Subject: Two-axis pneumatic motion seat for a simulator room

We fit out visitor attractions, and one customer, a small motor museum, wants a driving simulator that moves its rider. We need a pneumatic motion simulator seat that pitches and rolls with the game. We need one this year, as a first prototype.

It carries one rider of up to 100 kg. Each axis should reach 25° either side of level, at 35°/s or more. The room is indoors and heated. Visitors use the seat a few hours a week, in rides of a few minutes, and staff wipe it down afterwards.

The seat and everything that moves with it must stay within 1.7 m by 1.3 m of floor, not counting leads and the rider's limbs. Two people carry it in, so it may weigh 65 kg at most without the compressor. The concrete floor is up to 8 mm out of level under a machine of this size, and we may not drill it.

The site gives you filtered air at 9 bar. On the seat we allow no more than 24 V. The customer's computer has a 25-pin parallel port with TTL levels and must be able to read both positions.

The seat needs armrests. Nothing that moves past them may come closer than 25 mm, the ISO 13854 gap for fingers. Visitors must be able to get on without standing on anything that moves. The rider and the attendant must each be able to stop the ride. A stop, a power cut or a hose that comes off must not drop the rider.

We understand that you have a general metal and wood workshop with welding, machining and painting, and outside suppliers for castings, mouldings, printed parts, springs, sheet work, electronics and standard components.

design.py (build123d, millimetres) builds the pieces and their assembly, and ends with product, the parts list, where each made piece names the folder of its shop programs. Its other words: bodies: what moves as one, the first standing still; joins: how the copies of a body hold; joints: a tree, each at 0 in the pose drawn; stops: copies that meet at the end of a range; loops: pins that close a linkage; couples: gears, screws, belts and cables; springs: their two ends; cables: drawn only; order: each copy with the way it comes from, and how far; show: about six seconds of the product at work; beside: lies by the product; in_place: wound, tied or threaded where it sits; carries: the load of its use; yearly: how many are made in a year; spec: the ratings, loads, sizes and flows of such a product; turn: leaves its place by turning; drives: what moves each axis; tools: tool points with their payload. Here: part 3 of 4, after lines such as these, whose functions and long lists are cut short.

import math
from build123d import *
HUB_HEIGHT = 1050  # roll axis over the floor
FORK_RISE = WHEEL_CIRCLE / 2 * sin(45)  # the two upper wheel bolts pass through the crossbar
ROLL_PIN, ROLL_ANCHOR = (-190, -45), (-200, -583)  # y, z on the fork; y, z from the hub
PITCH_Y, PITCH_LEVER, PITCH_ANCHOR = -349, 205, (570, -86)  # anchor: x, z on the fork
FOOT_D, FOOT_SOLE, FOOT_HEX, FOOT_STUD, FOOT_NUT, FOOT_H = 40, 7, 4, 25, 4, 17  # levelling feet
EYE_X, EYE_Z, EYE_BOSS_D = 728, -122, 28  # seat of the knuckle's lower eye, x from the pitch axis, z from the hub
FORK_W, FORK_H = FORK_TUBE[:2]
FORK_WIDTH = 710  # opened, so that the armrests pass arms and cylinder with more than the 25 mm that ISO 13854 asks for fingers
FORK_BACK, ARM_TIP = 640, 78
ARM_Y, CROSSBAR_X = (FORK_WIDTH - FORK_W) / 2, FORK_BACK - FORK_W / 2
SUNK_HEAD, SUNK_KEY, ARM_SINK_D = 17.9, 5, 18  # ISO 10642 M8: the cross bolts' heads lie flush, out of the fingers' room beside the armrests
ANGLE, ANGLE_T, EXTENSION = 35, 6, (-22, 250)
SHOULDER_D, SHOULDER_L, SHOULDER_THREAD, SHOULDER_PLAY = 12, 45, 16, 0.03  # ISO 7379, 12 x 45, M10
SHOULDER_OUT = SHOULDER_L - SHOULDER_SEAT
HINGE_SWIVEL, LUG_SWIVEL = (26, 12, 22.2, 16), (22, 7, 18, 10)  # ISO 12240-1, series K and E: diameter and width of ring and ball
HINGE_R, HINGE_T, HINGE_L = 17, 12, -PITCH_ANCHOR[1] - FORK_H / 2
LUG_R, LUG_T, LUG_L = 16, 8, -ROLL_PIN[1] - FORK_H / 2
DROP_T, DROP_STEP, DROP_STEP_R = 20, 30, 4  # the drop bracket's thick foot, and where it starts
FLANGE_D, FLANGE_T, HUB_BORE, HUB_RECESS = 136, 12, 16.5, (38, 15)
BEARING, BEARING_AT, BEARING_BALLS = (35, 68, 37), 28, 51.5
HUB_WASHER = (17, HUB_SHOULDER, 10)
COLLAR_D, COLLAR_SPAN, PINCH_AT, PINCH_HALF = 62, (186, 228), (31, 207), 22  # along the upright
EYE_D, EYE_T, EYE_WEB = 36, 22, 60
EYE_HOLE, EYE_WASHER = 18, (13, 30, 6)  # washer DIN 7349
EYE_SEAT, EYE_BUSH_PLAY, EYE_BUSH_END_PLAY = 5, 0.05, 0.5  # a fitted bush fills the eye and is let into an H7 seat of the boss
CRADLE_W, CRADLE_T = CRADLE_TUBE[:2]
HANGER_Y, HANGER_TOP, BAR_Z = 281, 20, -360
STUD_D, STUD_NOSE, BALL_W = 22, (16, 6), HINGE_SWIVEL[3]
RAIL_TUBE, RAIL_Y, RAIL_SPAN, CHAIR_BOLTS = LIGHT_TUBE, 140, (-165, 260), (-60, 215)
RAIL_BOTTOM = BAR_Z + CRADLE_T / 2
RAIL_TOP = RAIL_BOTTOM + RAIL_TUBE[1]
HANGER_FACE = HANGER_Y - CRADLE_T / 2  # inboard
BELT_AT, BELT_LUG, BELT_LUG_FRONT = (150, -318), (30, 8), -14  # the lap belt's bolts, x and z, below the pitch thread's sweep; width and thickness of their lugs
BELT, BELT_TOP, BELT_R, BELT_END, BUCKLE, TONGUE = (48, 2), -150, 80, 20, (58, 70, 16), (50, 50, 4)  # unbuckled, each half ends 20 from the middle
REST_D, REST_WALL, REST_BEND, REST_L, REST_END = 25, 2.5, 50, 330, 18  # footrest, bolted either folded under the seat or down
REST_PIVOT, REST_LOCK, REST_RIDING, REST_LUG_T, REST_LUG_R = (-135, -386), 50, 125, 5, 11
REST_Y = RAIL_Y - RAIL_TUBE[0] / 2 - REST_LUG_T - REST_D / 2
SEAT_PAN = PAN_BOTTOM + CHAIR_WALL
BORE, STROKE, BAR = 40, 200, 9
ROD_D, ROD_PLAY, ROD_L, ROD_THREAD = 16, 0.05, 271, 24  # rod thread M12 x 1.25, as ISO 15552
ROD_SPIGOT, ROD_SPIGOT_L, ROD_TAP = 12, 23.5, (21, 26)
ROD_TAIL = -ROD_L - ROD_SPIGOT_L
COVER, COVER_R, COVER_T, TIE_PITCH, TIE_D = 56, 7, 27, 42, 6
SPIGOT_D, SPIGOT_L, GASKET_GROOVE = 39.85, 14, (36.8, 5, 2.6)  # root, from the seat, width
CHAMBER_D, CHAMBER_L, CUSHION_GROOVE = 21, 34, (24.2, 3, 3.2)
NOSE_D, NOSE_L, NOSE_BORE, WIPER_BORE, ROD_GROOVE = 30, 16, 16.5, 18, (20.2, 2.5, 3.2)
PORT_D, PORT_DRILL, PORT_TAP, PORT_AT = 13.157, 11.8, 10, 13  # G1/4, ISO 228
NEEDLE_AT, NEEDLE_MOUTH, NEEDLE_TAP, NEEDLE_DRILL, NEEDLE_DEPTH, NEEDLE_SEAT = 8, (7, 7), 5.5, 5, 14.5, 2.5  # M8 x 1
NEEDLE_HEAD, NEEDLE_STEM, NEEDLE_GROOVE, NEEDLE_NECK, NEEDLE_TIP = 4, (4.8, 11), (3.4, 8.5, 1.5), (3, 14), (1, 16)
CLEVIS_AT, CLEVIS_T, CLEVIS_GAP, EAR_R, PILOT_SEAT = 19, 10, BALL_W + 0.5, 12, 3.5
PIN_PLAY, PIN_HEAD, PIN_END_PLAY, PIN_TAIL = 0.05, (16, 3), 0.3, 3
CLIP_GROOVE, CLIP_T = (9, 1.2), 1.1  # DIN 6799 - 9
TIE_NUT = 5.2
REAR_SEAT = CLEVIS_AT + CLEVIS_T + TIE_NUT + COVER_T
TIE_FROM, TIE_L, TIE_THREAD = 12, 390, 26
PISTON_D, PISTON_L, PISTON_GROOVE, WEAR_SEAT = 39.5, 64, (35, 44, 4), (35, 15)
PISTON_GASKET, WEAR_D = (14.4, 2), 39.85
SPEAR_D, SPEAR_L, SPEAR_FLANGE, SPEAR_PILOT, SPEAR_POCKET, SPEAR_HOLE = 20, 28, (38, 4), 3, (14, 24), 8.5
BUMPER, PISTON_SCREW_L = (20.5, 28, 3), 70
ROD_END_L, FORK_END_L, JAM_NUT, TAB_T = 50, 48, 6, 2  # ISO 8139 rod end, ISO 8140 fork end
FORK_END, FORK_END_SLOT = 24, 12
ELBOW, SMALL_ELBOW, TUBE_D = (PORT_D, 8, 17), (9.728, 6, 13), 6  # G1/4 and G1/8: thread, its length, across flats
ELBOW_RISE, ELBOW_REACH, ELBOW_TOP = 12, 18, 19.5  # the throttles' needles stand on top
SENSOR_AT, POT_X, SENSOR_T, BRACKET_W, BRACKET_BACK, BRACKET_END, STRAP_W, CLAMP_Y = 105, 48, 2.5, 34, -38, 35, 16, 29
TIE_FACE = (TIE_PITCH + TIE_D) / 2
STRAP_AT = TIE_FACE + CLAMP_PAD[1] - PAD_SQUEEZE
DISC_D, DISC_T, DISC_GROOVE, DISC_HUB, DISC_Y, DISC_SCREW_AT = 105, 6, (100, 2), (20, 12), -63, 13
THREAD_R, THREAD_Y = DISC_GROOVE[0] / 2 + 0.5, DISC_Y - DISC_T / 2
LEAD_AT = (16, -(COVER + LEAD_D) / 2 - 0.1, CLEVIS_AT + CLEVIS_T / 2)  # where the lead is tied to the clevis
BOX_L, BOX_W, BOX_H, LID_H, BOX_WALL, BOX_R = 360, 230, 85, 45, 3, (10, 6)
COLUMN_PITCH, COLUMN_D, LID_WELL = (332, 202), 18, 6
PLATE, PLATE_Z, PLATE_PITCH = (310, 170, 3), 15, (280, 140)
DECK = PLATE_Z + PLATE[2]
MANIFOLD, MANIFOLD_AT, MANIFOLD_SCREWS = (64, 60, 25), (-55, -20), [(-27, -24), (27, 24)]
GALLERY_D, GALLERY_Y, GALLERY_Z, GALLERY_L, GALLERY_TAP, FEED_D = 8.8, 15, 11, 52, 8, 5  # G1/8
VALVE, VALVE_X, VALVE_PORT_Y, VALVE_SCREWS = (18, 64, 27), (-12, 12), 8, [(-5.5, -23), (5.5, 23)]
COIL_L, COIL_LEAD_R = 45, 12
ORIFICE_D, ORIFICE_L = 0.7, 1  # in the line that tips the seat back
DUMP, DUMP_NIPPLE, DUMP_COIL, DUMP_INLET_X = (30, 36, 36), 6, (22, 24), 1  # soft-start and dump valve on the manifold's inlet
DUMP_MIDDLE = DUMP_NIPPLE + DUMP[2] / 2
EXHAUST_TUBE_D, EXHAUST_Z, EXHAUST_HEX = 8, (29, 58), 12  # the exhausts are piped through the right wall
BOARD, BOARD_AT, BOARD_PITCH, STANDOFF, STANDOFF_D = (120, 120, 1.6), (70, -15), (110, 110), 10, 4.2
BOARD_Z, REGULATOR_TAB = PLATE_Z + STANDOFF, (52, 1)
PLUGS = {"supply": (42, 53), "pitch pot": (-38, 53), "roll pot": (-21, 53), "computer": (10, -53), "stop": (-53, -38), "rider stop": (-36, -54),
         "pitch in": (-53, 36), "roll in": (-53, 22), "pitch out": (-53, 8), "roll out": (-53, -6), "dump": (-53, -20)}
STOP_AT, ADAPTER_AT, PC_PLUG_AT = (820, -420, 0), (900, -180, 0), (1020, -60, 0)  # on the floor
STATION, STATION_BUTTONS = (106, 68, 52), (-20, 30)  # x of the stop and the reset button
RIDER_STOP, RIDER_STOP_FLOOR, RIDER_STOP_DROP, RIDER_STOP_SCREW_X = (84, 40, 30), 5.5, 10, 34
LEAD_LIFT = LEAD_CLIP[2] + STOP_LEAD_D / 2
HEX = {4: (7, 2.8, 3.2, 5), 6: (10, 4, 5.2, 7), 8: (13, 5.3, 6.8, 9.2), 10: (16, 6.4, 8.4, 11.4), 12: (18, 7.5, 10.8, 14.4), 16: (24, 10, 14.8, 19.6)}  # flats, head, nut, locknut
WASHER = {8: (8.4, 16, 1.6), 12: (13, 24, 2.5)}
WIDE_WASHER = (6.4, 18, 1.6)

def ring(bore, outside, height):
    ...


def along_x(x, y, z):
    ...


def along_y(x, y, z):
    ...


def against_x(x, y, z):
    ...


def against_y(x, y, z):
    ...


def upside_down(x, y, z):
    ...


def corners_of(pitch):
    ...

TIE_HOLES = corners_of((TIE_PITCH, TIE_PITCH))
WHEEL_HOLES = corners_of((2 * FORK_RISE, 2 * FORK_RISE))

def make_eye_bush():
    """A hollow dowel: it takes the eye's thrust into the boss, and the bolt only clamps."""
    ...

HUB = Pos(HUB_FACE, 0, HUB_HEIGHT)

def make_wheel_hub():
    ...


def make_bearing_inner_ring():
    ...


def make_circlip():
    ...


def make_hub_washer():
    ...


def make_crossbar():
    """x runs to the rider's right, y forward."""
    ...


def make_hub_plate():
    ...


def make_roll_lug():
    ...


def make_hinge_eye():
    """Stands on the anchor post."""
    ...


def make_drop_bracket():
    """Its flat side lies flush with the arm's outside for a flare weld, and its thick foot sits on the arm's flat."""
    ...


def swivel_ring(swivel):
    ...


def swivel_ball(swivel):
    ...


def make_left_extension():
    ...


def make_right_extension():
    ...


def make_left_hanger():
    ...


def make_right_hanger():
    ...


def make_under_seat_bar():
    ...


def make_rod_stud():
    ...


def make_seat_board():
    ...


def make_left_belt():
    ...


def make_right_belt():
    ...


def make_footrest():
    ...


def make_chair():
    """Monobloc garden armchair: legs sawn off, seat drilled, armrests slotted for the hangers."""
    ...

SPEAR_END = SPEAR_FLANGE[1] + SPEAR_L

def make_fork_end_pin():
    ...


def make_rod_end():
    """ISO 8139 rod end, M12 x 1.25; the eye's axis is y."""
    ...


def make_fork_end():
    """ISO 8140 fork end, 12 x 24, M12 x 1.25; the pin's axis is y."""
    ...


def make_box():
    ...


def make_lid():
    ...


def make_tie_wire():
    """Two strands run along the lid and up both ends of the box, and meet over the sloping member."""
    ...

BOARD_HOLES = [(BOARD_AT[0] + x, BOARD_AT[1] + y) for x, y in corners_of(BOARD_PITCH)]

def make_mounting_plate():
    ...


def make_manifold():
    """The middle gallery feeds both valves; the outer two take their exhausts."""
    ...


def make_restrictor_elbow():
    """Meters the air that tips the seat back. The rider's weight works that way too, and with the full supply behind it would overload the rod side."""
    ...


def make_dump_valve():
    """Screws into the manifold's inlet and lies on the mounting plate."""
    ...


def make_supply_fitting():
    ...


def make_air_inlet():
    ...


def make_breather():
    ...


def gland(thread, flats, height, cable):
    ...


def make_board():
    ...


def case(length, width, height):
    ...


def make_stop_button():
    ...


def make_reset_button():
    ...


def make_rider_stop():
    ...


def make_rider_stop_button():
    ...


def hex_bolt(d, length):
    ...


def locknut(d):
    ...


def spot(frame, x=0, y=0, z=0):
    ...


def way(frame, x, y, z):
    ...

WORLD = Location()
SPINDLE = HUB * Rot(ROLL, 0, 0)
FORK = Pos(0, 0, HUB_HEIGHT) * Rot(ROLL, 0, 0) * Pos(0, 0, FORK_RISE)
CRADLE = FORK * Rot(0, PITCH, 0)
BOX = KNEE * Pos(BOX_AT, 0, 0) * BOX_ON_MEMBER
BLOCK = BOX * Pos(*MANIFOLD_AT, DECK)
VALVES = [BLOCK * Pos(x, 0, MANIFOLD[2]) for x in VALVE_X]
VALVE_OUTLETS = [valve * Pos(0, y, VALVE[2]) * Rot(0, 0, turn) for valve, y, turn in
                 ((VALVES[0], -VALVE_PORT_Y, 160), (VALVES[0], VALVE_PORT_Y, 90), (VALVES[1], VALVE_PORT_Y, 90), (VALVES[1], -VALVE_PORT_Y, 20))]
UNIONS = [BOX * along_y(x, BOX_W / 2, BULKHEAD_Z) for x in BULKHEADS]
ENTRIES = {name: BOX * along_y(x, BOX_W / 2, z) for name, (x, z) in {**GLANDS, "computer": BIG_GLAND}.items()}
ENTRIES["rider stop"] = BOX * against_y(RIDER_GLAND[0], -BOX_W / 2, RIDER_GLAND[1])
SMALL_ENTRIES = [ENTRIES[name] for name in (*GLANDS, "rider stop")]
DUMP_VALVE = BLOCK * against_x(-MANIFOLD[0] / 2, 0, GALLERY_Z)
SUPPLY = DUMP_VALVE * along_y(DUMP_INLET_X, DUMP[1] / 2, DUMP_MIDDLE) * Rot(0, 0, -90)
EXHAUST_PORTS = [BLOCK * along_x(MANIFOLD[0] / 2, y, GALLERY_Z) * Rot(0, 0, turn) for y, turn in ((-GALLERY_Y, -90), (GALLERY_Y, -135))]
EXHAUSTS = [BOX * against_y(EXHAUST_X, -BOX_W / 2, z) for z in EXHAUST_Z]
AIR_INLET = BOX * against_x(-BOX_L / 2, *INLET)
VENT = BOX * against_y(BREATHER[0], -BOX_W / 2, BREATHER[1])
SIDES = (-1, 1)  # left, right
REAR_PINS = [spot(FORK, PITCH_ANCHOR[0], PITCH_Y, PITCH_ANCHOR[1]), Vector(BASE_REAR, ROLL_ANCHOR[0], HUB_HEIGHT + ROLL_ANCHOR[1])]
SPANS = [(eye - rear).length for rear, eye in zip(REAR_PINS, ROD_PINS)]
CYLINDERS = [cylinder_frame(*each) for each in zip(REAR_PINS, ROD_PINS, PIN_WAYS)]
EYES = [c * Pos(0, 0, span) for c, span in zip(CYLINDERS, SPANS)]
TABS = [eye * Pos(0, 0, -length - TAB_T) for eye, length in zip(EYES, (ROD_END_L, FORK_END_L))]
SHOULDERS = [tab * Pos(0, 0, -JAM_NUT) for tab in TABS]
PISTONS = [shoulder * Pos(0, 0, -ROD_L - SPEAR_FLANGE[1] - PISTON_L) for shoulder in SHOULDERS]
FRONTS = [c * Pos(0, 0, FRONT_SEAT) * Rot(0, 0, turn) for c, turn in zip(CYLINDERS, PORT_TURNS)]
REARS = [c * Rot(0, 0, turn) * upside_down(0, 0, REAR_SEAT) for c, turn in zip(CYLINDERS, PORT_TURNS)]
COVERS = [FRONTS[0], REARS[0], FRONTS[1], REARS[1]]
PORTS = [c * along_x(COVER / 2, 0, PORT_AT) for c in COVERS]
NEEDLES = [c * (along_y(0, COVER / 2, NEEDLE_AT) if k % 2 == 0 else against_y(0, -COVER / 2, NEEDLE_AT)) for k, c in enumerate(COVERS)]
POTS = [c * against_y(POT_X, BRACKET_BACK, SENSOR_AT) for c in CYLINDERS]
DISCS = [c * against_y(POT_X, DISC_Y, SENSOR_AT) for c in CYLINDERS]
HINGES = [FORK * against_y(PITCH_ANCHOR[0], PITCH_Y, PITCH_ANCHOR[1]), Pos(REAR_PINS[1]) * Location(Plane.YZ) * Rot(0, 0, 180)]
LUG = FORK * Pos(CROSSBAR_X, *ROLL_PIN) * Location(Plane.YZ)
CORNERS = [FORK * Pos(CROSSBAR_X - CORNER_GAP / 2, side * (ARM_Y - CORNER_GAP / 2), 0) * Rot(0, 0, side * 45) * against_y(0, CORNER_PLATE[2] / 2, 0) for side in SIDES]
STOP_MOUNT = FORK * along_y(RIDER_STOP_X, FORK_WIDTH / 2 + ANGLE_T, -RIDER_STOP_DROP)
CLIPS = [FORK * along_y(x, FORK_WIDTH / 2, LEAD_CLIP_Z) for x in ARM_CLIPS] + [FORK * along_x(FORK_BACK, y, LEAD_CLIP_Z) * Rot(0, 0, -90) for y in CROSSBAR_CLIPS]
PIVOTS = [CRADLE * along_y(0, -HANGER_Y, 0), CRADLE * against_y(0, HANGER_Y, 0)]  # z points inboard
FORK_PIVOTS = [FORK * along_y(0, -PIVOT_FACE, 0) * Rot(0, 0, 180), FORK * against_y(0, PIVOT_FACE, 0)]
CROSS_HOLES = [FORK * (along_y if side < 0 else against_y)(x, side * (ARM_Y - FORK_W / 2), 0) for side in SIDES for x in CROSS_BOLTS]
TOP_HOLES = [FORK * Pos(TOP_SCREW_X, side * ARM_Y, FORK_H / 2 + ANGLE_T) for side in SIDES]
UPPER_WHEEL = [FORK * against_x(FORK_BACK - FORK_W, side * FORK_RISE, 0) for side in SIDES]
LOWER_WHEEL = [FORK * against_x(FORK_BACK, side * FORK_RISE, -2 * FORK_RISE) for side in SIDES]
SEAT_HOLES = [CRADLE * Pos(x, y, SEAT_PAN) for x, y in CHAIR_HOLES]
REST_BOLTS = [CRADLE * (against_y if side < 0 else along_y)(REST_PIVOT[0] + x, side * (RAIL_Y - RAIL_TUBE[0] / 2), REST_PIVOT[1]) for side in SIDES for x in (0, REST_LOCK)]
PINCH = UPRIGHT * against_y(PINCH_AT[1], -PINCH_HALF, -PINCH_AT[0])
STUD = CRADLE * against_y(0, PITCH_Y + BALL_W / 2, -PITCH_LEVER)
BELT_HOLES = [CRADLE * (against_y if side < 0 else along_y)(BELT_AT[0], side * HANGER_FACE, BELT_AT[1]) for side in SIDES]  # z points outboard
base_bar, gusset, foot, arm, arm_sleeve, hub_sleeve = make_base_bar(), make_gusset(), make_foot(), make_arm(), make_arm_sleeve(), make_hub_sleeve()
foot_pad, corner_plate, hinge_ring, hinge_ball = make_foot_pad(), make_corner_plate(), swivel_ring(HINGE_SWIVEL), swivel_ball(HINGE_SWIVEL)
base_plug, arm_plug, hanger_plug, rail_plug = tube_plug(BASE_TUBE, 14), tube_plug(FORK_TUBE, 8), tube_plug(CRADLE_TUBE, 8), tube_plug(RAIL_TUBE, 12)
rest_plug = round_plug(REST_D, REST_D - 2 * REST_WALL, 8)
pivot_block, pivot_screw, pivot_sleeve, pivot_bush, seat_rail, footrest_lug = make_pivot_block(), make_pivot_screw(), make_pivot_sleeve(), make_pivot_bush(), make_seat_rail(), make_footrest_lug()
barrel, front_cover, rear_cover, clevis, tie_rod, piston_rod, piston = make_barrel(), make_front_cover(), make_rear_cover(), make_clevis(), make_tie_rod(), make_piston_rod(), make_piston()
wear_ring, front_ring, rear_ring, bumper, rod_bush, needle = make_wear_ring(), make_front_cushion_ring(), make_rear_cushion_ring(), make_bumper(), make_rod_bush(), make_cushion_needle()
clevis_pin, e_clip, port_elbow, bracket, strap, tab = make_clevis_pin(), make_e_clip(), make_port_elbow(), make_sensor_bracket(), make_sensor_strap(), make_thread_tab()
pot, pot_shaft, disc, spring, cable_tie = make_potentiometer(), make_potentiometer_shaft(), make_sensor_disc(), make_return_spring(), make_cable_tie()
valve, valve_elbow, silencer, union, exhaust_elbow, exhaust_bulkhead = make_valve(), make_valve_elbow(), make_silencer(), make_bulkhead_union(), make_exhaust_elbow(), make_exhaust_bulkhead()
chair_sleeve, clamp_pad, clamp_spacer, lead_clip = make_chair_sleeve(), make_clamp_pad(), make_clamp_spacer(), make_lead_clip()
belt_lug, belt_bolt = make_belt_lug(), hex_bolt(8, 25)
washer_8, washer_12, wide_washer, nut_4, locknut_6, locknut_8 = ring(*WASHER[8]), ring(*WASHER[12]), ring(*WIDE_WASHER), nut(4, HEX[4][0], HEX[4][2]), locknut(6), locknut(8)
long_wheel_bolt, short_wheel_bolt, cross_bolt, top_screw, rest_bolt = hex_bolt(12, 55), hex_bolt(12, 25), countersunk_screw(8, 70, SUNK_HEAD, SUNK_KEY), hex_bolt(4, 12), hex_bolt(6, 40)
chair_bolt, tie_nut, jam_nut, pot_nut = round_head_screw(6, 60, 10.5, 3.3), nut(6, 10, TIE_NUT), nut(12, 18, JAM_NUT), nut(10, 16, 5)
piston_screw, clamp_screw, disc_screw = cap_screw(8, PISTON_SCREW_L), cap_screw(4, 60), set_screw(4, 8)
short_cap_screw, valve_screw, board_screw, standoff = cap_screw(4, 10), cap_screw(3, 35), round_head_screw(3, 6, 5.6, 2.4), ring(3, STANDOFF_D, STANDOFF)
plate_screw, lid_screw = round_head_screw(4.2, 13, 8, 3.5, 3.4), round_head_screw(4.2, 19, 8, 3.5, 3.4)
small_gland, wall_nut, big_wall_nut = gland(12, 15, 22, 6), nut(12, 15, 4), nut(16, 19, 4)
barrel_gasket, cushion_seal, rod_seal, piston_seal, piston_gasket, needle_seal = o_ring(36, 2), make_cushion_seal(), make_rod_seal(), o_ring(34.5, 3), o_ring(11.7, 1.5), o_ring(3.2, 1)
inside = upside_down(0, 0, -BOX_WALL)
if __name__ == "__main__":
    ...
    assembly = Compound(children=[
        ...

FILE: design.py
        SPINDLE * along_x(BEARING_AT, 0, 0) * make_bearing_inner_ring(),  # Wheel bearing inner ring-1
        HUB * against_x(BEARING_AT, 0, 0) * make_circlip(),  # Circlip-1
        SPINDLE * along_x(0, 0, 0) * make_wheel_hub(),  # Wheel hub-1
        SPINDLE * along_x(BEARING_AT + BEARING[2], 0, 0) * make_hub_washer(),  # Hub washer-1
        SPINDLE * along_x(BEARING_AT + BEARING[2] + HUB_WASHER[2], 0, 0) * hex_bolt(16, 90),  # Spindle bolt-1
        SPINDLE * against_x(HUB_RECESS[1], 0, 0) * locknut(16),  # Spindle nut-1
        PINCH * hex_bolt(10, 60),  # Pinch bolt-1
        PINCH * upside_down(0, 0, -2 * PINCH_HALF) * locknut(10),  # Pinch nut-1
        Pos(EYE_X, 0, HUB_HEIGHT + EYE_Z - EYE_SEAT) * make_eye_bush(),  # Eye bush-1
        Pos(EYE_X, 0, HUB_HEIGHT + EYE_Z + EYE_T) * ring(*EYE_WASHER),  # Eye washer-1
        Pos(EYE_X, 0, HUB_HEIGHT + EYE_Z + EYE_T + EYE_WASHER[2]) * hex_bolt(12, 45),  # Eye bolt-1
        FORK * Pos(CROSSBAR_X, 0, 0) * Rot(0, 0, 90) * make_crossbar(),  # Crossbar-1
        *[FORK * Pos(0, side * ARM_Y, 0) * Rot(turn, 0, 0) * arm for side, turn in zip(SIDES, (0, 180))],  # Fork arm
        *[corner * corner_plate for corner in CORNERS],  # Corner plate
        *[FORK * against_x(ARM_TIP, side * ARM_Y, 0) * Rot(0, 0, 90) * arm_plug for side in SIDES],  # Arm plug
        *[hole * Pos(0, 0, -FORK_W) * arm_sleeve for hole in CROSS_HOLES],  # Arm sleeve
        *[hole * Pos(0, 0, -FORK_W) * hub_sleeve for hole in UPPER_WHEEL],  # Hub sleeve
        SPINDLE * against_x(0, 0, 0) * make_hub_plate(),  # Hub plate-1
        LUG * Pos(0, 0, -LUG_T / 2) * make_roll_lug(),  # Roll lug-1
        LUG * swivel_ring(LUG_SWIVEL),  # Lug bearing ring-1
        EYES[1] * along_y(0, 0, 0) * swivel_ball(LUG_SWIVEL),  # Lug bearing ball-1
        HINGES[0] * Pos(0, 0, HINGE_T / 2 - DROP_T) * make_drop_bracket(),  # Drop bracket-1
        HINGES[1] * Pos(0, 0, -HINGE_T / 2) * make_hinge_eye(),  # Anchor eye-1
        *[hinge * hinge_ring for hinge in HINGES],  # Hinge bearing ring
        *[c * along_y(0, 0, 0) * hinge_ball for c in CYLINDERS],  # Hinge bearing ball
        *[hole * washer_12 for hole in UPPER_WHEEL + LOWER_WHEEL],  # Wheel bolt washer
        *[hole * Pos(0, 0, WASHER[12][2]) * long_wheel_bolt for hole in UPPER_WHEEL],  # Long wheel bolt
        *[hole * Pos(0, 0, WASHER[12][2]) * short_wheel_bolt for hole in LOWER_WHEEL],  # Short wheel bolt
        FORK * Pos(0, -FORK_WIDTH / 2 - ANGLE_T, FORK_H / 2 + ANGLE_T) * make_left_extension(),  # Left extension-1
        FORK * Pos(0, FORK_WIDTH / 2 + ANGLE_T, FORK_H / 2 + ANGLE_T) * make_right_extension(),  # Right extension-1
        *[pivot * pivot_block for pivot in FORK_PIVOTS],  # Pivot block
        *[hole * Pos(0, 0, (SUNK_HEAD - ARM_SINK_D) / 2) * cross_bolt for hole in CROSS_HOLES],  # Cross bolt
        *[hole * upside_down(0, 0, -FORK_W - ANGLE_T) * washer_8 for hole in CROSS_HOLES],  # Cross bolt washer
        *[hole * upside_down(0, 0, -FORK_W - ANGLE_T - WASHER[8][2]) * locknut_8 for hole in CROSS_HOLES],  # Cross bolt nut
        *[hole * top_screw for hole in TOP_HOLES],  # Top screw
        *[pivot * Pos(0, 0, z) * washer_12 for pivot in FORK_PIVOTS for z in (0, SHOULDER_OUT - WASHER[12][2])],  # Thrust washer
        *[pivot * Pos(0, 0, SHOULDER_OUT) * pivot_screw for pivot in FORK_PIVOTS],  # Pivot screw
        STOP_MOUNT * make_rider_stop(),  # Rider stop-1
        STOP_MOUNT * Pos(0, 0, RIDER_STOP[2]) * make_rider_stop_button(),  # Rider stop button-1

        *[STOP_MOUNT * Pos(side * RIDER_STOP_SCREW_X, -RIDER_STOP_DROP, RIDER_STOP_FLOOR) * short_cap_screw for side in SIDES],  # Rider stop screw
        *[clip * lead_clip for clip in CLIPS],  # Lead clip
        PIVOTS[0] * Rot(0, 0, 90) * make_left_hanger(),  # Left hanger-1
        PIVOTS[1] * Rot(0, 0, -90) * make_right_hanger(),  # Right hanger-1
        CRADLE * Pos(0, 0, BAR_Z) * Rot(0, 0, 90) * make_under_seat_bar(),  # Under-seat bar-1
        *[pivot * Pos(0, 0, -CRADLE_T / 2) * pivot_sleeve for pivot in PIVOTS],  # Pivot sleeve
        *[pivot * end * pivot_bush for pivot in PIVOTS for end in (Pos(0, 0, CRADLE_T / 2), upside_down(0, 0, -CRADLE_T / 2))],  # Pivot bush
        STUD * make_rod_stud(),  # Rod stud-1
        *[CRADLE * Pos(0, side * RAIL_Y, (RAIL_BOTTOM + RAIL_TOP) / 2) * seat_rail for side in SIDES],  # Seat rail
        *[CRADLE * against_y(REST_PIVOT[0], side * (REST_Y + (REST_D + REST_LUG_T) / 2) + REST_LUG_T / 2, REST_PIVOT[1]) * footrest_lug for side in SIDES],  # Footrest lug
        CRADLE * Pos(REST_PIVOT[0], 0, REST_PIVOT[1]) * make_footrest(),  # Footrest-1
        *[CRADLE * Pos(0, side * HANGER_Y, HANGER_TOP) * hanger_plug for side in SIDES],  # Hanger plug
        *[CRADLE * facing(x, side * RAIL_Y, (RAIL_BOTTOM + RAIL_TOP) / 2) * Rot(0, 0, 90) * rail_plug for x, facing in zip(RAIL_SPAN, (against_x, along_x)) for side in SIDES],  # Rail plug
        *[CRADLE * against_x(REST_PIVOT[0] - REST_END, side * REST_Y, REST_PIVOT[1]) * rest_plug for side in SIDES],  # Footrest plug
        *[hole * rest_bolt for hole in REST_BOLTS],  # Footrest bolt
        *[hole * upside_down(0, 0, -REST_LUG_T - REST_D) * locknut_6 for hole in REST_BOLTS],  # Footrest nut
        CRADLE * Pos(0, 0, RAIL_TOP) * make_seat_board(),  # Seat board-1
        CRADLE * make_chair(),  # Chair-1
        *[hole * upside_down(0, 0, 0) * chair_sleeve for hole in SEAT_HOLES],  # Chair sleeve
        *[hole * wide_washer for hole in SEAT_HOLES],  # Chair washer
        *[hole * Pos(0, 0, WIDE_WASHER[2]) * chair_bolt for hole in SEAT_HOLES],  # Chair bolt
        *[hole * upside_down(0, 0, RAIL_BOTTOM - SEAT_PAN) * locknut_6 for hole in SEAT_HOLES],  # Chair nut
        *[CRADLE * against_y(BELT_AT[0], side * (HANGER_FACE - BELT_LUG[1] / 2) + BELT_LUG[1] / 2, BELT_AT[1]) * belt_lug for side in SIDES],  # Belt lug
        CRADLE * Pos(BELT_AT[0], 0, BELT_AT[1]) * make_left_belt(),  # Left belt-1
        CRADLE * Pos(BELT_AT[0], 0, BELT_AT[1]) * make_right_belt(),  # Right belt-1
        *[hole * belt_bolt for hole in BELT_HOLES],  # Belt bolt
        *[hole * upside_down(0, 0, -BELT_LUG[1] - BELT[1]) * locknut_8 for hole in BELT_HOLES],  # Belt nut
        *[c * Pos(0, 0, REAR_SEAT) * barrel for c in CYLINDERS],  # Barrel
        *[c * front_cover for c in FRONTS],  # Front cover
        *[c * rear_cover for c in REARS],  # Rear cover
        *[c * clevis for c in CYLINDERS],  # Clevis
        *[c * Pos(x, y, TIE_FROM) * tie_rod for c in CYLINDERS for x, y in TIE_HOLES],  # Tie rod
        *[c * Pos(x, y, COVER_T) * tie_nut for c in COVERS for x, y in TIE_HOLES],  # Tie nut
        *[c * upside_down(x, y, CLEVIS_AT) * tie_nut for c in CYLINDERS for x, y in TIE_HOLES],  # Clevis nut
        *[c * Pos(0, 0, -GASKET_GROOVE[1] - GASKET_GROOVE[2] / 2) * barrel_gasket for c in COVERS],  # Barrel gasket
        *[c * Pos(0, 0, CUSHION_GROOVE[1] - SPIGOT_L) * cushion_seal for c in COVERS],  # Cushion seal
        *[c * Pos(0, 0, COVER_T + NOSE_L - ROD_GROOVE[1] - ROD_GROOVE[2]) * rod_seal for c in FRONTS],  # Rod seal
        *[c * Pos(0, 0, CHAMBER_L - SPIGOT_L) * rod_bush for c in FRONTS],  # Rod bush
        *[n * needle for n in NEEDLES],  # Cushion needle
        *[n * Pos(0, 0, -NEEDLE_GROOVE[1] - NEEDLE_GROOVE[2] / 2) * needle_seal for n in NEEDLES],  # Needle seal
        *[port * port_elbow for port in PORTS],  # Port elbow
        *[shoulder * piston_rod for shoulder in SHOULDERS],  # Piston rod
        *[p * piston for p in PISTONS],  # Piston
        *[p * Pos(0, 0, PISTON_GROOVE[1] + PISTON_GROOVE[2] / 2) * piston_seal for p in PISTONS],  # Piston seal
        *[p * Pos(0, 0, PISTON_L - PISTON_GASKET[1] / 2) * piston_gasket for p in PISTONS],  # Piston gasket
        *[p * wear_ring for p in PISTONS],  # Wear ring
        *[p * Pos(0, 0, PISTON_L) * front_ring for p in PISTONS],  # Front cushion ring
        *[p * upside_down(0, 0, 0) * rear_ring for p in PISTONS],  # Rear cushion ring
        *[p * end * bumper for p in PISTONS for end in (Pos(0, 0, PISTON_L + SPEAR_FLANGE[1]), upside_down(0, 0, -SPEAR_FLANGE[1]))],  # Bumper
        *[p * upside_down(0, 0, SPEAR_POCKET[1] - SPEAR_END) * piston_screw for p in PISTONS],  # Piston screw with thread lock
        *[t * upside_down(0, 0, 0) * jam_nut for t in TABS],  # Jam nut
        *[t * tab for t in TABS],  # Thread tab
        EYES[0] * make_rod_end(),  # Rod end-1
        STUD * Pos(0, 0, BALL_W / 2) * hinge_ball,  # Rod end ball-1
        STUD * Pos(0, 0, BALL_W) * hex_bolt(12, 40),  # Rod end bolt-1
        EYES[1] * make_fork_end(),  # Fork end-1
        EYES[1] * along_y(0, FORK_END / 2, 0) * make_fork_end_pin(),  # Fork end pin-1
        *[c * along_y(0, COVER / 2, 0) * clevis_pin for c in CYLINDERS],  # Clevis pin
        *[f * against_y(0, -grip / 2 - PIN_END_PLAY - (CLIP_GROOVE[1] - CLIP_T) / 2, 0) * e_clip for f, grip in ((CYLINDERS[0], COVER), (CYLINDERS[1], COVER), (EYES[1], FORK_END))],  # Pin clip
        *[c * Pos(0, 0, SENSOR_AT) * bracket for c in CYLINDERS],  # Sensor bracket
        *[c * against_x(-STRAP_AT, 0, SENSOR_AT) * strap for c in CYLINDERS],  # Sensor strap
        *[c * along_x(-STRAP_AT, 0, SENSOR_AT) * clamp_pad for c in CYLINDERS],  # Clamp pad
        *[c * along_x(-STRAP_AT, side * CLAMP_Y, SENSOR_AT) * clamp_spacer for c in CYLINDERS for side in SIDES],  # Clamp spacer
        *[c * against_x(-STRAP_AT - SENSOR_T, side * CLAMP_Y, SENSOR_AT) * clamp_screw for c in CYLINDERS for side in SIDES],  # Clamp screw
        *[c * along_x(TIE_FACE + SENSOR_T, side * CLAMP_Y, SENSOR_AT) * nut_4 for c in CYLINDERS for side in SIDES],  # Clamp nut
        *[p * pot for p in POTS],  # Potentiometer
        *[p * pot_shaft for p in POTS],  # Potentiometer shaft
        *[p * Pos(0, 0, SENSOR_T) * pot_nut for p in POTS],  # Potentiometer nut
        *[p * Pos(0, 0, SENSOR_T) * spring for p in POTS],  # Return spring
        *[d * disc for d in DISCS],  # Sensor disc
        *[d * along_x(2.5 + 8, 0, DISC_SCREW_AT) * disc_screw for d in DISCS],  # Disc set screw
        *[c * Pos(0, 0, LEAD_AT[2]) * cable_tie for c in CYLINDERS],  # Cable tie
        BOX * make_box(),  # Box-1
        BOX * upside_down(0, 0, BOX_H + LID_H) * make_lid(),  # Lid-1
        *[BOX * Pos(x, y, BOX_H + LID_WELL) * lid_screw for x, y in corners_of(COLUMN_PITCH)],  # Lid screw
        BOX * make_tie_wire(),  # Tie wire-1
        BOX * Pos(0, 0, PLATE_Z) * make_mounting_plate(),  # Mounting plate-1
        *[BOX * Pos(x, y, DECK) * plate_screw for x, y in corners_of(PLATE_PITCH)],  # Plate screw
        *[BOX * Pos(x, y, PLATE_Z) * standoff for x, y in BOARD_HOLES],  # Standoff
        BOX * Pos(*BOARD_AT, BOARD_Z) * make_board(),  # Driver board-1
        *[BOX * Pos(x, y, BOARD_Z + BOARD[2]) * board_screw for x, y in BOARD_HOLES],  # Board screw
        BLOCK * make_manifold(),  # Manifold-1
        *[BLOCK * upside_down(x, y, -PLATE[2]) * short_cap_screw for x, y in MANIFOLD_SCREWS],  # Manifold screw
        *[v * valve for v in VALVES],  # Solenoid valve
        *[v * Pos(x, y, VALVE[2]) * valve_screw for v in VALVES for x, y in VALVE_SCREWS],  # Valve screw
        VALVE_OUTLETS[0] * make_restrictor_elbow(),  # Restrictor elbow-1
        *[outlet * valve_elbow for outlet in VALVE_OUTLETS[1:]],  # Valve elbow
        DUMP_VALVE * make_dump_valve(),  # Dump valve-1
        SUPPLY * make_supply_fitting(),  # Supply fitting-1
        *[port * exhaust_elbow for port in EXHAUST_PORTS],  # Exhaust elbow
        *[exhaust * exhaust_bulkhead for exhaust in EXHAUSTS],  # Exhaust bulkhead
        *[exhaust * Pos(0, 0, EXHAUST_HEX) * silencer for exhaust in EXHAUSTS],  # Silencer
        *[u * union for u in UNIONS],  # Bulkhead union
        AIR_INLET * make_air_inlet(),  # Air inlet-1
        *[entry * small_gland for entry in SMALL_ENTRIES],  # Cable gland
        ENTRIES["computer"] * gland(16, 19, 25, 8),  # Large cable gland-1
        VENT * make_breather(),  # Breather-1
        *[f * inside * wall_nut for f in (*UNIONS, AIR_INLET, *SMALL_ENTRIES)],  # Wall nut
        *[f * inside * big_wall_nut for f in (ENTRIES["computer"], VENT, *EXHAUSTS)],  # Large wall nut
        Pos(STOP_AT) * case(*STATION),  # Stop station-1
        Pos(STOP_AT) * Pos(STATION_BUTTONS[0], 0, STATION[2]) * make_stop_button(),  # Stop button-1
        Pos(STOP_AT) * Pos(STATION_BUTTONS[1], 0, STATION[2]) * make_reset_button(),  # Reset button-1
        Pos(ADAPTER_AT) * case(110, 50, 32),  # Power adapter-1
        Pos(PC_PLUG_AT) * case(45, 55, 16),  # Computer plug-1
    ])

# ================================================================ Product
def made(folder, material, finish, **more):
    return {"folder": folder, "material": material, "finish": finish, **more}


def bought(name, finish=None, material=None, grams=None, **more):
    return {key: value for key, value in {"bought": name, "finish": finish, "material": material, "grams": grams, **more}.items() if value}


def male(d, pitch, z0, z1):
    return {"male": True, "d": d, "pitch": pitch, "from": [0, 0, z0], "to": [0, 0, z1]}


def female(d, pitch, start, end):
    return {"male": False, "d": d, "pitch": pitch, "from": list(start), "to": list(end)}


def copies(name, last, first=1):
    return [f"{name}-{k}" for k in range(first, last + 1)]


def of_cylinder(k, *names, each=1):
    """The copies of these pieces that belong to cylinder k (1: pitch, 2: roll)."""
    return [copy for name in names for copy in copies(name, k * each, (k - 1) * each + 1)]


def put(what, frame=WORLD, direction=(0, 0, 1), travel=60):
    return {"put": [what] if isinstance(what, str) else what, "from": way(frame, *direction), "travel": travel}


def first(copy):
    return {"put": [copy]}


def group(name, *steps):
    return {"group": name, "steps": list(steps)}


def cable(d, finish, *points):
    """Each point is (body, place), or (body, place, direction) where the cable leaves a fitting."""
    places = [Vector(p[1]) for p in points]
    ways = [p[2] if len(p) > 2 else (places[min(k + 1, len(places) - 1)] - places[max(k - 1, 0)]).normalized() for k, p in enumerate(points)]
    return {"d": d, "finish": finish, "through": [[p[0], place, direction] for p, place, direction in zip(points, places, ways)]}


def leaving(body, frame, z=0):
    return body, spot(frame, 0, 0, z), way(frame, 0, 0, 1)


def entering(body, frame, z=0):
    return body, spot(frame, 0, 0, z), way(frame, 0, 0, -1)


def hanging(*places):
    return [("stand", place) for place in places]


def mouth(fitting):
    return fitting * along_x(ELBOW_REACH, 0, ELBOW_RISE)


def in_groove(body, disc_frame, side, wrap):
    frame = disc_frame * Rot(0, 0, 90 + side * wrap)
    return body, spot(frame, THREAD_R, 0, DISC_T / 2), way(frame, 0, side, 0)


def plug(name):
    return BOX * Pos(BOARD_AT[0] + PLUGS[name][0], BOARD_AT[1] + PLUGS[name][1], BOARD_Z + BOARD[2] + 2)


def from_sensor(k):
    body, c = f"{AXES[k]} barrel", CYLINDERS[k]
    return leaving(body, POTS[k] * against_y(0, -18, -8)), entering(body, c * Pos(LEAD_AT)), (body, spot(c, 22, -36, -25))


def in_box(*places):
    return [("stand", spot(BOX, *place)) for place in places]


def to_board(name, *places):
    return entering("stand", ENTRIES[name], 28), entering("stand", ENTRIES[name], -14), *in_box(*places), entering("stand", plug(name))


def from_coil(valve, side):
    """A coil's lead leaves its end and turns through a right angle: toward the board under the tubes, and upward at the wall."""
    end, middle = side * (VALVE[1] / 2 + COIL_L), VALVE[2] / 2
    turned = along_x(COIL_LEAD_R, end + COIL_LEAD_R, middle) if side > 0 else Pos(0, end - COIL_LEAD_R, middle + COIL_LEAD_R)
    return leaving("stand", valve * (along_y if side > 0 else against_y)(0, end, middle)), leaving("stand", valve * turned)


def through_clip(clip):
    return "fork", spot(clip, 0, 0, LEAD_LIFT + 0.1), way(clip, 1, 0, 0)


S355, S235, C45, ALUMINIUM = "structural steel S355", "mild steel S235", "steel C45", "aluminium 6061-T6"
PLYWOOD, NBR = "plywood", "rubber NBR"
BLACK, BROWN, PALE, ZINC, IRON = "#232021 paint", "#4a3329 paint", "#dcd8d0 paint", "zinc steel", "#2b2422 paint"
BLUE, GREY, NICKEL = "#2478d0 plastic", "#a9adb3 plastic", "chrome"
AXES = ("pitch", "roll")
UP, DOWN, FRONT, BACK, LEFT, RIGHT = (0, 0, 1), (0, 0, -1), (-1, 0, 0), (1, 0, 0), (0, -1, 0), (0, 1, 0)
PUSH, PULL = (BAR / 10 * math.pi / 4 * (BORE**2 - rod**2) for rod in (0, ROD_D))  # newtons
RIDER = spot(CRADLE, 90, 0, -60)  # centre of mass of a seated person
BEARING_UNIT = "double-row angular-contact wheel bearing 35 x 68 x 37, sealed"
BOX_UNIT, POT_UNIT, ROD_END_UNIT = "junction box with lid 360 x 230 x 130, drilled", "potentiometer 10 kOhm linear, 270 degrees, 5 V", "ball rod end ISO 8139 M12 x 1.25"
HINGE_UNIT, LUG_UNIT = "spherical plain bearing 12 x 26 x 16, ISO 12240-1 series K", "spherical plain bearing GE 12 E, 12 x 22 x 10"
STOP_UNIT = "control station with latching emergency stop, 1 NC, and reset button, 1 NO, 24 V 3 A"
RIDER_STOP_UNIT = "slim emergency stop station, latching, 1 NC contact 24 V 3 A, with 4 mm lead"
CYLINDER_UNIT = "double-acting tie-rod air cylinder 40 x 200, rod 16, G1/4, 12 bar, with adjustable cushions and rear clevis"
# What each cylinder comes with: piece, copies, finish, material, grams
CYLINDER_CASE = [("Barrel", 1, "#151517 anodised", ALUMINIUM, 275), ("Front cover", 1, "aluminium", ALUMINIUM, 240), ("Rear cover", 1, "aluminium", ALUMINIUM, 235),
                 ("Clevis", 1, "aluminium", ALUMINIUM, 135), ("Tie rod", 4, ZINC, C45, 86), ("Tie nut", 8, ZINC, C45, 2.5), ("Clevis nut", 4, ZINC, C45, 2.5),
                 ("Rod bush", 1, "bronze", "phosphor bronze", 14), ("Cushion needle", 2, "brass", "brass C360", 3),
                 *[(name, each, "black rubber", NBR, None) for name, each in (("Rod seal", 1), ("Barrel gasket", 2), ("Cushion seal", 2), ("Needle seal", 2))]]
CYLINDER_ROD = [("Piston rod", 1, "chrome", C45, 455), ("Piston", 1, "aluminium", ALUMINIUM, 180), ("Wear ring", 1, "white plastic", "acetal (POM)", 6),
                ("Front cushion ring", 1, "aluminium", ALUMINIUM, 19), ("Rear cushion ring", 1, "aluminium", ALUMINIUM, 25), ("Piston screw with thread lock", 1, "steel", C45, 35),
                ("Bumper", 2, "black rubber", NBR, 1), ("Piston seal", 1, "black rubber", NBR, None), ("Piston gasket", 1, "black rubber", NBR, None)]
PORT_THREAD = female(PORT_D, 1.337, (COVER / 2, 0, PORT_AT), (COVER / 2 - PORT_TAP, 0, PORT_AT))
CYLINDER_THREADS = {
    **{name: [PORT_THREAD, female(8, 1, (0, side * COVER / 2, NEEDLE_AT), (0, side * (COVER / 2 - NEEDLE_TAP), NEEDLE_AT))] for name, side in (("Front cover", 1), ("Rear cover", -1))},
    **{name: [female(TIE_D, 1, (0, 0, 0), (0, 0, TIE_NUT))] for name in ("Tie nut", "Clevis nut")},
    "Tie rod": [male(TIE_D, 1, TIE_THREAD, 0), male(TIE_D, 1, TIE_L - TIE_THREAD, TIE_L)],
    "Piston rod": [male(12, 1.25, 0, ROD_THREAD), female(8, 1.25, (0, 0, ROD_TAIL), (0, 0, ROD_TAIL + ROD_TAP[0]))],
    "Piston screw with thread lock": [male(8, 1.25, 0, -PISTON_SCREW_L)], "Cushion needle": [male(8, 1, 0, -NEEDLE_HEAD)]}
SMALL_THREAD, LARGE_THREAD = male(SMALL_ELBOW[0], 0.907, 0, -SMALL_ELBOW[1]), male(PORT_D, 1.337, 0, -ELBOW[1])


def strokes(roll, pitch):
    pitch_pin = spot(FORK * Rot(0, pitch, 0), 0, PITCH_Y, -PITCH_LEVER)
    roll_pin = spot(Pos(0, 0, HUB_HEIGHT) * Rot(roll, 0, 0) * Pos(0, 0, FORK_RISE), CROSSBAR_X, *ROLL_PIN)
    return {f"{axis} stroke": round((pin - rear).length - span, 1) for axis, pin, rear, span in zip(AXES, (pitch_pin, roll_pin), REAR_PINS, SPANS)}


def cylinder_parts(k, table):
    return [copy for name, each, *_ in table for copy in of_cylinder(k, name, each=each)]


def cylinder_steps(k):
    c, p, one = CYLINDERS[k - 1], POTS[k - 1], lambda name: f"{name}-{k}"
    return [group(f"strap {k}", first(one("Sensor strap")), put(one("Clamp pad"), c, BACK, 20), put(of_cylinder(k, "Clamp screw", each=2), c, FRONT, 70),
                  put(of_cylinder(k, "Clamp spacer", each=2), c, BACK, 70)),
            group(f"cylinder {k}", {"put": cylinder_parts(k, CYLINDER_CASE + CYLINDER_ROD)}, *[put(f"Port elbow-{n}", PORTS[n - 1], UP, 20) for n in (2 * k - 1, 2 * k)],
                  put(one("Jam nut"), c, UP, 30), put(one("Thread tab"), c, UP, 30), put(["Rod end-1", "Rod end ball-1"] if k == 1 else "Fork end-1", c, UP, 30),
                  put(f"@strap {k}", c, FRONT, 70), put(one("Sensor bracket"), c, BACK), put(of_cylinder(k, "Clamp nut", each=2), c, BACK, 20),
                  put(of_cylinder(k, "Potentiometer", "Potentiometer shaft"), p, DOWN, 80), put(one("Potentiometer nut"), p),
                  put(one("Return spring"), p), put(one("Sensor disc"), p, UP, 40), put(one("Disc set screw"), p, BACK))]


FOOT_TUBES = ["Base bar-1", "Base bar-1", "Base bar-2", "Base bar-2", "Outrigger-1", "Outrigger-2"]
STAND_WELDS = [("Base spine-1", "Base bar-1"), ("Base spine-1", "Base bar-2"), ("Post-1", "Base spine-1"), ("Sloping member-1", "Post-1"), ("Joint plate-1", "Sloping member-1"),
               ("Upright-1", "Joint plate-1"), ("Eye boss-1", "Sloping member-1"), ("Anchor post-1", "Base bar-2"), ("Anchor eye-1", "Anchor post-1"),
               *[(g, to) for g in copies("Gusset", 2) for to in ("Post-1", "Base spine-1")], *zip(copies("Foot pad", 6), FOOT_TUBES),
               *[pair for k in (1, 2) for pair in ((f"Outrigger-{k}", "Base spine-1"), (f"Strut-{k}", f"Outrigger-{k}"), (f"Strut-{k}", "Post-1"),
                                                   (f"Step post-{k}", "Base bar-1"), (f"Step bearer-{k}", f"Step post-{k}"))]]
FORK_WELDS = [*[(part, "Crossbar-1") for part in (*copies("Corner plate", 2), *copies("Hub sleeve", 2), "Hub plate-1", "Roll lug-1")], ("Drop bracket-1", "Fork arm-1"),
              *zip(copies("Fork arm", 2), copies("Corner plate", 2)),
              *[(f"Arm sleeve-{k}", f"Fork arm-{(k + 1) // 2}") for k in range(1, 5)], ("Pivot block-1", "Left extension-1"), ("Pivot block-2", "Right extension-1")]
CRADLE_WELDS = [*[(part, "Under-seat bar-1") for part in ("Left hanger-1", "Right hanger-1", *copies("Seat rail", 2))], ("Pivot sleeve-1", "Left hanger-1"),
                ("Pivot sleeve-2", "Right hanger-1"), ("Rod stud-1", "Left hanger-1"), ("Footrest lug-1", "Seat rail-1"), ("Footrest lug-2", "Seat rail-2"),
                ("Belt lug-1", "Left hanger-1"), ("Belt lug-2", "Right hanger-1")]

product = {
    "name": "Pneumatic motion simulator seat",
    "yearly": 1,
    "pieces": {
        "Base spine": made("base_spine", S355, BROWN),
        "Base bar": made("base_bar", S355, BROWN),
        "Outrigger": made("outrigger", S355, BROWN),
        "Strut": made("strut", S355, BROWN),
        "Step post": made("step_post", S355, BROWN),
        "Step bearer": made("step_bearer", S355, BROWN),
        "Step tread": made("step_tread", PLYWOOD, BLACK),
        "Foot pad": made("foot_pad", S355, BROWN),
        "Post": made("post", S355, BROWN),
        "Gusset": made("gusset", S355, BROWN),
        "Sloping member": made("sloping_member", S355, BROWN),
        "Joint plate": made("joint_plate", S355, BROWN),
        "Upright": made("upright", S355, BROWN),
        "Eye boss": made("eye_boss", S355, BROWN),
        "Eye bush": made("eye_bush", C45, "blackened steel"),
        "Anchor post": made("anchor_post", S355, BROWN),
        "Anchor eye": made("hinge_eye", S355, BROWN),
        "Crossbar": made("crossbar", S355, BLACK),
        "Fork arm": made("fork_arm", S355, BLACK),
        "Corner plate": made("corner_plate", S355, BLACK),
        "Arm sleeve": made("arm_sleeve", S355, BLACK),
        "Hub sleeve": made("hub_sleeve", S355, BLACK),
        "Hub plate": made("hub_plate", S355, BLACK),
        "Roll lug": made("roll_lug", S355, BLACK),
        "Drop bracket": made("drop_bracket", S355, BLACK),
        "Hub washer": made("hub_washer", C45, "blackened steel"),
        "Left extension": made("left_extension", S355, PALE),
        "Right extension": made("right_extension", S355, PALE),
        "Pivot block": made("pivot_block", S355, PALE),
        "Left hanger": made("left_hanger", S355, BLACK),
        "Right hanger": made("right_hanger", S355, BLACK),
        "Under-seat bar": made("under_seat_bar", S355, BLACK),
        "Pivot sleeve": made("pivot_sleeve", S355, BLACK),
        "Pivot bush": made("pivot_bush", "phosphor bronze", "bronze"),
        "Rod stud": made("rod_stud", S355, BLACK),
        "Seat rail": made("seat_rail", S355, BLACK),
        "Footrest lug": made("footrest_lug", S355, BLACK),
        "Belt lug": made("belt_lug", S355, BLACK),
        "Footrest": made("footrest", S355, BLACK),
        "Seat board": made("seat_board", PLYWOOD, BLACK),
        "Chair sleeve": made("chair_sleeve", S235, ZINC),
        "Clamp spacer": made("clamp_spacer", S235, ZINC),
        "Clamp pad": made("clamp_pad", NBR, "black rubber"),
        "Thread tab": made("thread_tab", S235, ZINC),
        "Sensor bracket": made("sensor_bracket", S235, ZINC),
        "Sensor strap": made("sensor_strap", S235, ZINC),
        "Sensor disc": made("sensor_disc", ALUMINIUM, "aluminium"),
        "Mounting plate": made("mounting_plate", "aluminium 5052-H32", "aluminium"),
        "Manifold": made("manifold", ALUMINIUM, "aluminium"),
        "Driver board": made("driver_board", "FR4", "green plastic"),
        **{name: bought(CYLINDER_UNIT, finish, material, grams, threads=CYLINDER_THREADS.get(name)) for name, _, finish, material, grams in CYLINDER_CASE + CYLINDER_ROD},
        "Clevis pin": bought("clevis pin 12 x 56, grooved for DIN 6799 - 9", ZINC, C45, 57),
        "Fork end pin": bought("fork end pin 12 x 24, grooved for DIN 6799 - 9", ZINC, C45, 29),
        "Chair": bought("monobloc garden armchair, sawn, drilled and slotted by hand", "#efebe0 plastic", "PP", 2400),
        **{name: bought("two-point lap belt 48 mm, adjustable, with push-button buckle and bolted ends", "black plastic", "PA6", grams)
           for name, grams in (("Left belt", 200), ("Right belt", 150))},
        "Steering knuckle": bought("steering knuckle of a small car", IRON, "ductile iron", 3600),
        "Wheel hub": bought("wheel hub of a small car, 4 x 98", IRON, C45, 1400, threads=[female(12, 1.25, (x, y, 0), (x, y, FLANGE_T)) for x, y in WHEEL_HOLES]),
        "Wheel bearing outer ring": bought(BEARING_UNIT, "steel", "bearing steel 100Cr6", 310),
        "Wheel bearing inner ring": bought(BEARING_UNIT, "steel", "bearing steel 100Cr6", 230),
        "Circlip": bought("circlip DIN 472 68 x 2.5", "blackened steel", "spring steel", 19, flexible=True),
        # The eye bolt is tightened first, to 80 N m; then the pinch bolt, to 65 N m. The upright is left bare under the collar.
        "Pinch bolt": bought("hexagon bolt ISO 4017 M10 x 60, class 10.9", ZINC, "alloy steel 42CrMo4", 43, threads=[male(10, 1.5, 0, -60)]),
        "Pinch nut": bought("nylon-insert lock nut ISO 7040 M10, class 10", ZINC, C45, 11, threads=[female(10, 1.5, (0, 0, 0), (0, 0, HEX[10][2]))]),
        "Eye washer": bought("thick washer DIN 7349 M12", ZINC, S235, 27),
        "Long wheel bolt": bought("hexagon bolt ISO 8676 M12 x 1.25 x 55, class 10.9", ZINC, "alloy steel 42CrMo4", 64, threads=[male(12, 1.25, 0, -55)]),
        "Short wheel bolt": bought("hexagon bolt ISO 8676 M12 x 1.25 x 25, class 10.9", ZINC, "alloy steel 42CrMo4", 38, threads=[male(12, 1.25, 0, -25)]),
        "Cross bolt": bought("countersunk socket screw ISO 10642 M8 x 70, class 10.9, threaded to the head", "blackened steel", "alloy steel 42CrMo4", 30,
                             threads=[male(8, 1.25, (8 - SUNK_HEAD) / 2, -70)]),
        # Each hanger runs between two washers, so that both arms take the side load; arms and hangers spring by hand to the welded widths.
        "Pivot screw": bought("shoulder screw ISO 7379 12 x 45, M10, class 12.9, with thread lock", "steel", "alloy steel 42CrMo4", 65, threads=[male(10, 1.5, -SHOULDER_L, -SHOULDER_L - SHOULDER_THREAD)]),
        "Foot": bought("levelling foot 40 with rubber sole, M8 x 25", "black rubber", None, 40, threads=[male(8, 1.25, FOOT_SOLE + FOOT_HEX + FOOT_STUD, FOOT_SOLE + FOOT_HEX)]),
        **{name: bought(f"ribbed plug for {tube} tube", "black plastic", "LDPE", grams) for name, tube, grams in (
            ("Tube plug", "40 x 40 x 2.5", 8), ("Upright plug", "45 x 8 round", 7), ("Arm plug", "40 x 30 x 4", 5), ("Hanger plug", "40 x 20 x 4", 4), ("Rail plug", "30 x 20 x 2", 3),
            ("Step plug", "30 x 20 x 2", 3), ("Footrest plug", "25 x 2.5 round", 3))},

        "Rod end": bought(ROD_END_UNIT, "steel", C45, 95, threads=[female(12, 1.25, (0, 0, -ROD_END_L), (0, 0, 22 - ROD_END_L))]),
        "Rod end ball": bought(ROD_END_UNIT, "steel", "bearing steel 100Cr6", 25),
        **{name: bought(unit, "steel", "bearing steel 100Cr6", grams) for name, unit, grams in (
            ("Hinge bearing ring", HINGE_UNIT, 16), ("Hinge bearing ball", HINGE_UNIT, 25), ("Lug bearing ring", LUG_UNIT, 8), ("Lug bearing ball", LUG_UNIT, 9))},
        "Fork end": bought("fork end ISO 8140 12 x 24, M12 x 1.25", ZINC, "free-cutting steel 11SMnPb30", 120, threads=[female(12, 1.25, (0, 0, -FORK_END_L), (0, 0, -FORK_END))]),
        "Port elbow": bought("push-in flow-control elbow G1/4 for 6 mm tube, meter-out, with bleed button, 12 bar", NICKEL, "brass CW617N", 34, threads=[LARGE_THREAD]),
        "Valve elbow": bought("push-in flow-control elbow G1/8 for 6 mm tube, meter-in, 10 bar", NICKEL, "brass CW617N", 20, threads=[SMALL_THREAD]),
        "Restrictor elbow": bought(f"push-in flow-control elbow G1/8 for 6 mm tube, meter-in, fixed orifice {ORIFICE_D} mm, 10 bar", NICKEL, "brass CW617N", 18, threads=[SMALL_THREAD]),
        "Supply fitting": bought("push-in swivel elbow G1/8 for 6 mm tube", NICKEL, "brass CW617N", 16, threads=[SMALL_THREAD]),
        "Exhaust elbow": bought("push-in swivel elbow G1/8 for 8 mm tube", NICKEL, "brass CW617N", 18, threads=[SMALL_THREAD]),
        "Exhaust bulkhead": bought("push-in bulkhead connector M16 for 8 mm tube, G1/4 female", NICKEL, "brass CW617N", 36,
                                   threads=[male(16, 1.5, 0, -16), female(PORT_D, 1.337, (0, 0, EXHAUST_HEX), (0, 0, EXHAUST_HEX - PORT_TAP))]),
        "Silencer": bought("sintered silencer G1/4", "brass", "brass CW617N", 18, threads=[LARGE_THREAD]),
        "Dump valve": bought("3/2 normally closed soft-start and dump valve G1/8, coil 24 V 3 W, 10 bar, with silencer", "aluminium", None, 180,
                             threads=[SMALL_THREAD, female(SMALL_ELBOW[0], 0.907, (DUMP_INLET_X, DUMP[1] / 2, DUMP_MIDDLE), (DUMP_INLET_X, DUMP[1] / 2 - GALLERY_TAP, DUMP_MIDDLE))]),
        "Bulkhead union": bought("push-in bulkhead union M12 for 6 mm tube", BLUE, "brass CW617N", 20, threads=[male(12, 1.5, 0, -16)]),
        "Air inlet": bought("bulkhead air coupling M12 for 6 mm tube", "brass", "brass CW617N", 85, threads=[male(12, 1.5, 0, -16)]),
        "Breather": bought("exhaust vent M16", GREY, "PA6", 5, threads=[male(16, 1.5, 0, -12)]),
        "Cable gland": bought("cable gland M12 x 1.5", "black plastic", "PA6", 4, threads=[male(12, 1.5, 0, -8)]),
        "Large cable gland": bought("cable gland M16 x 1.5", "black plastic", "PA6", 6, threads=[male(16, 1.5, 0, -8)]),
        "Wall nut": bought("gland lock nut M12 x 1.5", NICKEL, "brass CW617N", 3, threads=[female(12, 1.5, (0, 0, 0), (0, 0, 4))]),
        "Large wall nut": bought("gland lock nut M16 x 1.5", NICKEL, "brass CW617N", 4, threads=[female(16, 1.5, (0, 0, 0), (0, 0, 4))]),
        "Solenoid valve": bought("5/3 closed-centre solenoid valve G1/8, two coils 24 V 3 W, 10 bar, with base gasket", "aluminium", None, 190,
                                 threads=[female(SMALL_ELBOW[0], 0.907, (0, side * VALVE_PORT_Y, VALVE[2]), (0, side * VALVE_PORT_Y, VALVE[2] - 8)) for side in SIDES]),
        "Potentiometer": bought(POT_UNIT, "steel", None, 22, threads=[male(10, 0.75, 9, 0)]),
        "Potentiometer shaft": bought(POT_UNIT, "steel", None, 12),
        # One spring is wound right-handed and one left-handed, so that each thread winds its spring tighter.
        "Return spring": bought("torsion spring 1 x 26, 12 coils, wound up 270 degrees with the rod home", "steel", "stainless spring steel 301", 6, flexible=True),
        "Box": bought(BOX_UNIT, GREY, "ABS", 650),
        "Lid": bought(BOX_UNIT, GREY, "ABS", 460),
        "Tie wire": bought("tying wire 1.6 mm, galvanised", ZINC, S235, 24, flexible=True),
        "Cable tie": bought("cable tie 300 x 4.8", "white plastic", "PA6", 2, flexible=True),
        "Stop station": bought(STOP_UNIT, "yellow plastic", "PC", 170),
        "Stop button": bought(STOP_UNIT, "red plastic", "PC", 30),
        "Reset button": bought(STOP_UNIT, BLUE, "PC", 15),
        "Rider stop": bought(RIDER_STOP_UNIT, "yellow plastic", "PC", 70),
        "Rider stop button": bought(RIDER_STOP_UNIT, "red plastic", "PC", 15),
        "Lead clip": bought("self-adhesive clip for 4 mm cable", "black plastic", "PA6", 0.4),
        "Power adapter": bought("desk-top power adapter 24 V 1.5 A", "black plastic", None, 210),
        "Computer plug": bought("25-pin parallel port plug", GREY, None, 35),
        **{name: bought("wide washer ISO 7093 M6", ZINC, S235, 3) for name in ("Chair washer", "Step washer")},
        # Thread lock also goes on the eye bolt, rod end bolt, top screws, clamp nuts and disc set screws. The spindle bolt is of class 10.9 and its nut of class 10, tightened to 150 N m.
        **{name: bought(size) for name, size in (
            ("Spindle bolt", "ISO4017 M16x90"), ("Spindle nut", "ISO7040 M16"), ("Eye bolt", "ISO4017 M12x45"),
            ("Foot nut", "ISO4035 M8"), ("Step bolt", "ISO7380 M6x55"), ("Step nut", "ISO7040 M6"), ("Rider stop screw", "ISO4762 M4x10"),
            ("Wheel bolt washer", "ISO7089 M12"), ("Cross bolt washer", "ISO7089 M8"), ("Cross bolt nut", "ISO7040 M8"),
            ("Top screw", "ISO4017 M4x12"), ("Thrust washer", "ISO7089 M12"), ("Footrest bolt", "ISO4017 M6x40"), ("Footrest nut", "ISO7040 M6"),
            ("Chair bolt", "ISO7380 M6x60"), ("Chair nut", "ISO7040 M6"), ("Belt bolt", "ISO4017 M8x25"), ("Belt nut", "ISO7040 M8"), ("Jam nut", "ISO4035 M12x1.25"), ("Rod end bolt", "ISO4017 M12x40"), ("Pin clip", "DIN6799 9"),
            ("Clamp screw", "ISO4762 M4x60"), ("Clamp nut", "ISO4032 M4"), ("Potentiometer nut", "ISO4035 M10x0.75"), ("Disc set screw", "ISO4026 M4x8"),
            ("Lid screw", "TAPPING 4.2x19"), ("Plate screw", "TAPPING 4.2x13"), ("Standoff", "STANDOFF M3x10"),
            ("Board screw", "ISO7045 M3x6"), ("Manifold screw", "ISO4762 M4x10"), ("Valve screw", "ISO4762 M3x35"))},
    },
    "bodies": {
        "stand": ["Base spine-1"],
        "fork": ["Wheel hub-1", "Wheel bearing inner ring-1", "Hub washer-1", "Spindle bolt-1", "Spindle nut-1", "Hinge bearing ring-1", "Lug bearing ring-1",
                 "Rider stop-1", "Rider stop button-1", *sorted({part for pair in FORK_WELDS for part in pair}),
                 *[copy for name in ("Long wheel bolt", "Short wheel bolt", "Top screw", "Pivot screw", "Arm plug", "Rider stop screw") for copy in copies(name, 2)],
                 *[copy for name in ("Wheel bolt washer", "Cross bolt", "Cross bolt washer", "Cross bolt nut", "Thrust washer", "Lead clip") for copy in copies(name, 4)]],
        "cradle": ["Chair-1", "Seat board-1", "Footrest-1", "Rod end ball-1", "Rod end bolt-1", *sorted({part for pair in CRADLE_WELDS for part in pair}),
                   *copies("Hanger plug", 2), *copies("Footrest plug", 2), "Left belt-1", "Right belt-1", *copies("Belt bolt", 2), *copies("Belt nut", 2),
                   *[copy for name in ("Pivot bush", "Rail plug", "Footrest bolt", "Footrest nut", "Chair sleeve", "Chair washer", "Chair bolt", "Chair nut") for copy in copies(name, 4)]],
        **{f"{axis} barrel": [*cylinder_parts(k, CYLINDER_CASE), *of_cylinder(k, "Port elbow", "Clamp screw", "Clamp spacer", "Clamp nut", each=2),
                              *of_cylinder(k, "Clevis pin", "Pin clip", "Sensor bracket", "Sensor strap", "Clamp pad", "Potentiometer", "Potentiometer nut", "Return spring",
                                           "Hinge bearing ball", "Cable tie")] for k, axis in enumerate(AXES, 1)},
        **{f"{axis} rod": [*cylinder_parts(k, CYLINDER_ROD), *of_cylinder(k, "Jam nut", "Thread tab"),
                           *(["Rod end-1"] if k == 1 else ["Fork end-1", "Fork end pin-1", "Pin clip-3", "Lug bearing ball-1"])] for k, axis in enumerate(AXES, 1)},
        **{f"{axis} disc": of_cylinder(k, "Sensor disc", "Disc set screw", "Potentiometer shaft") for k, axis in enumerate(AXES, 1)},
    },
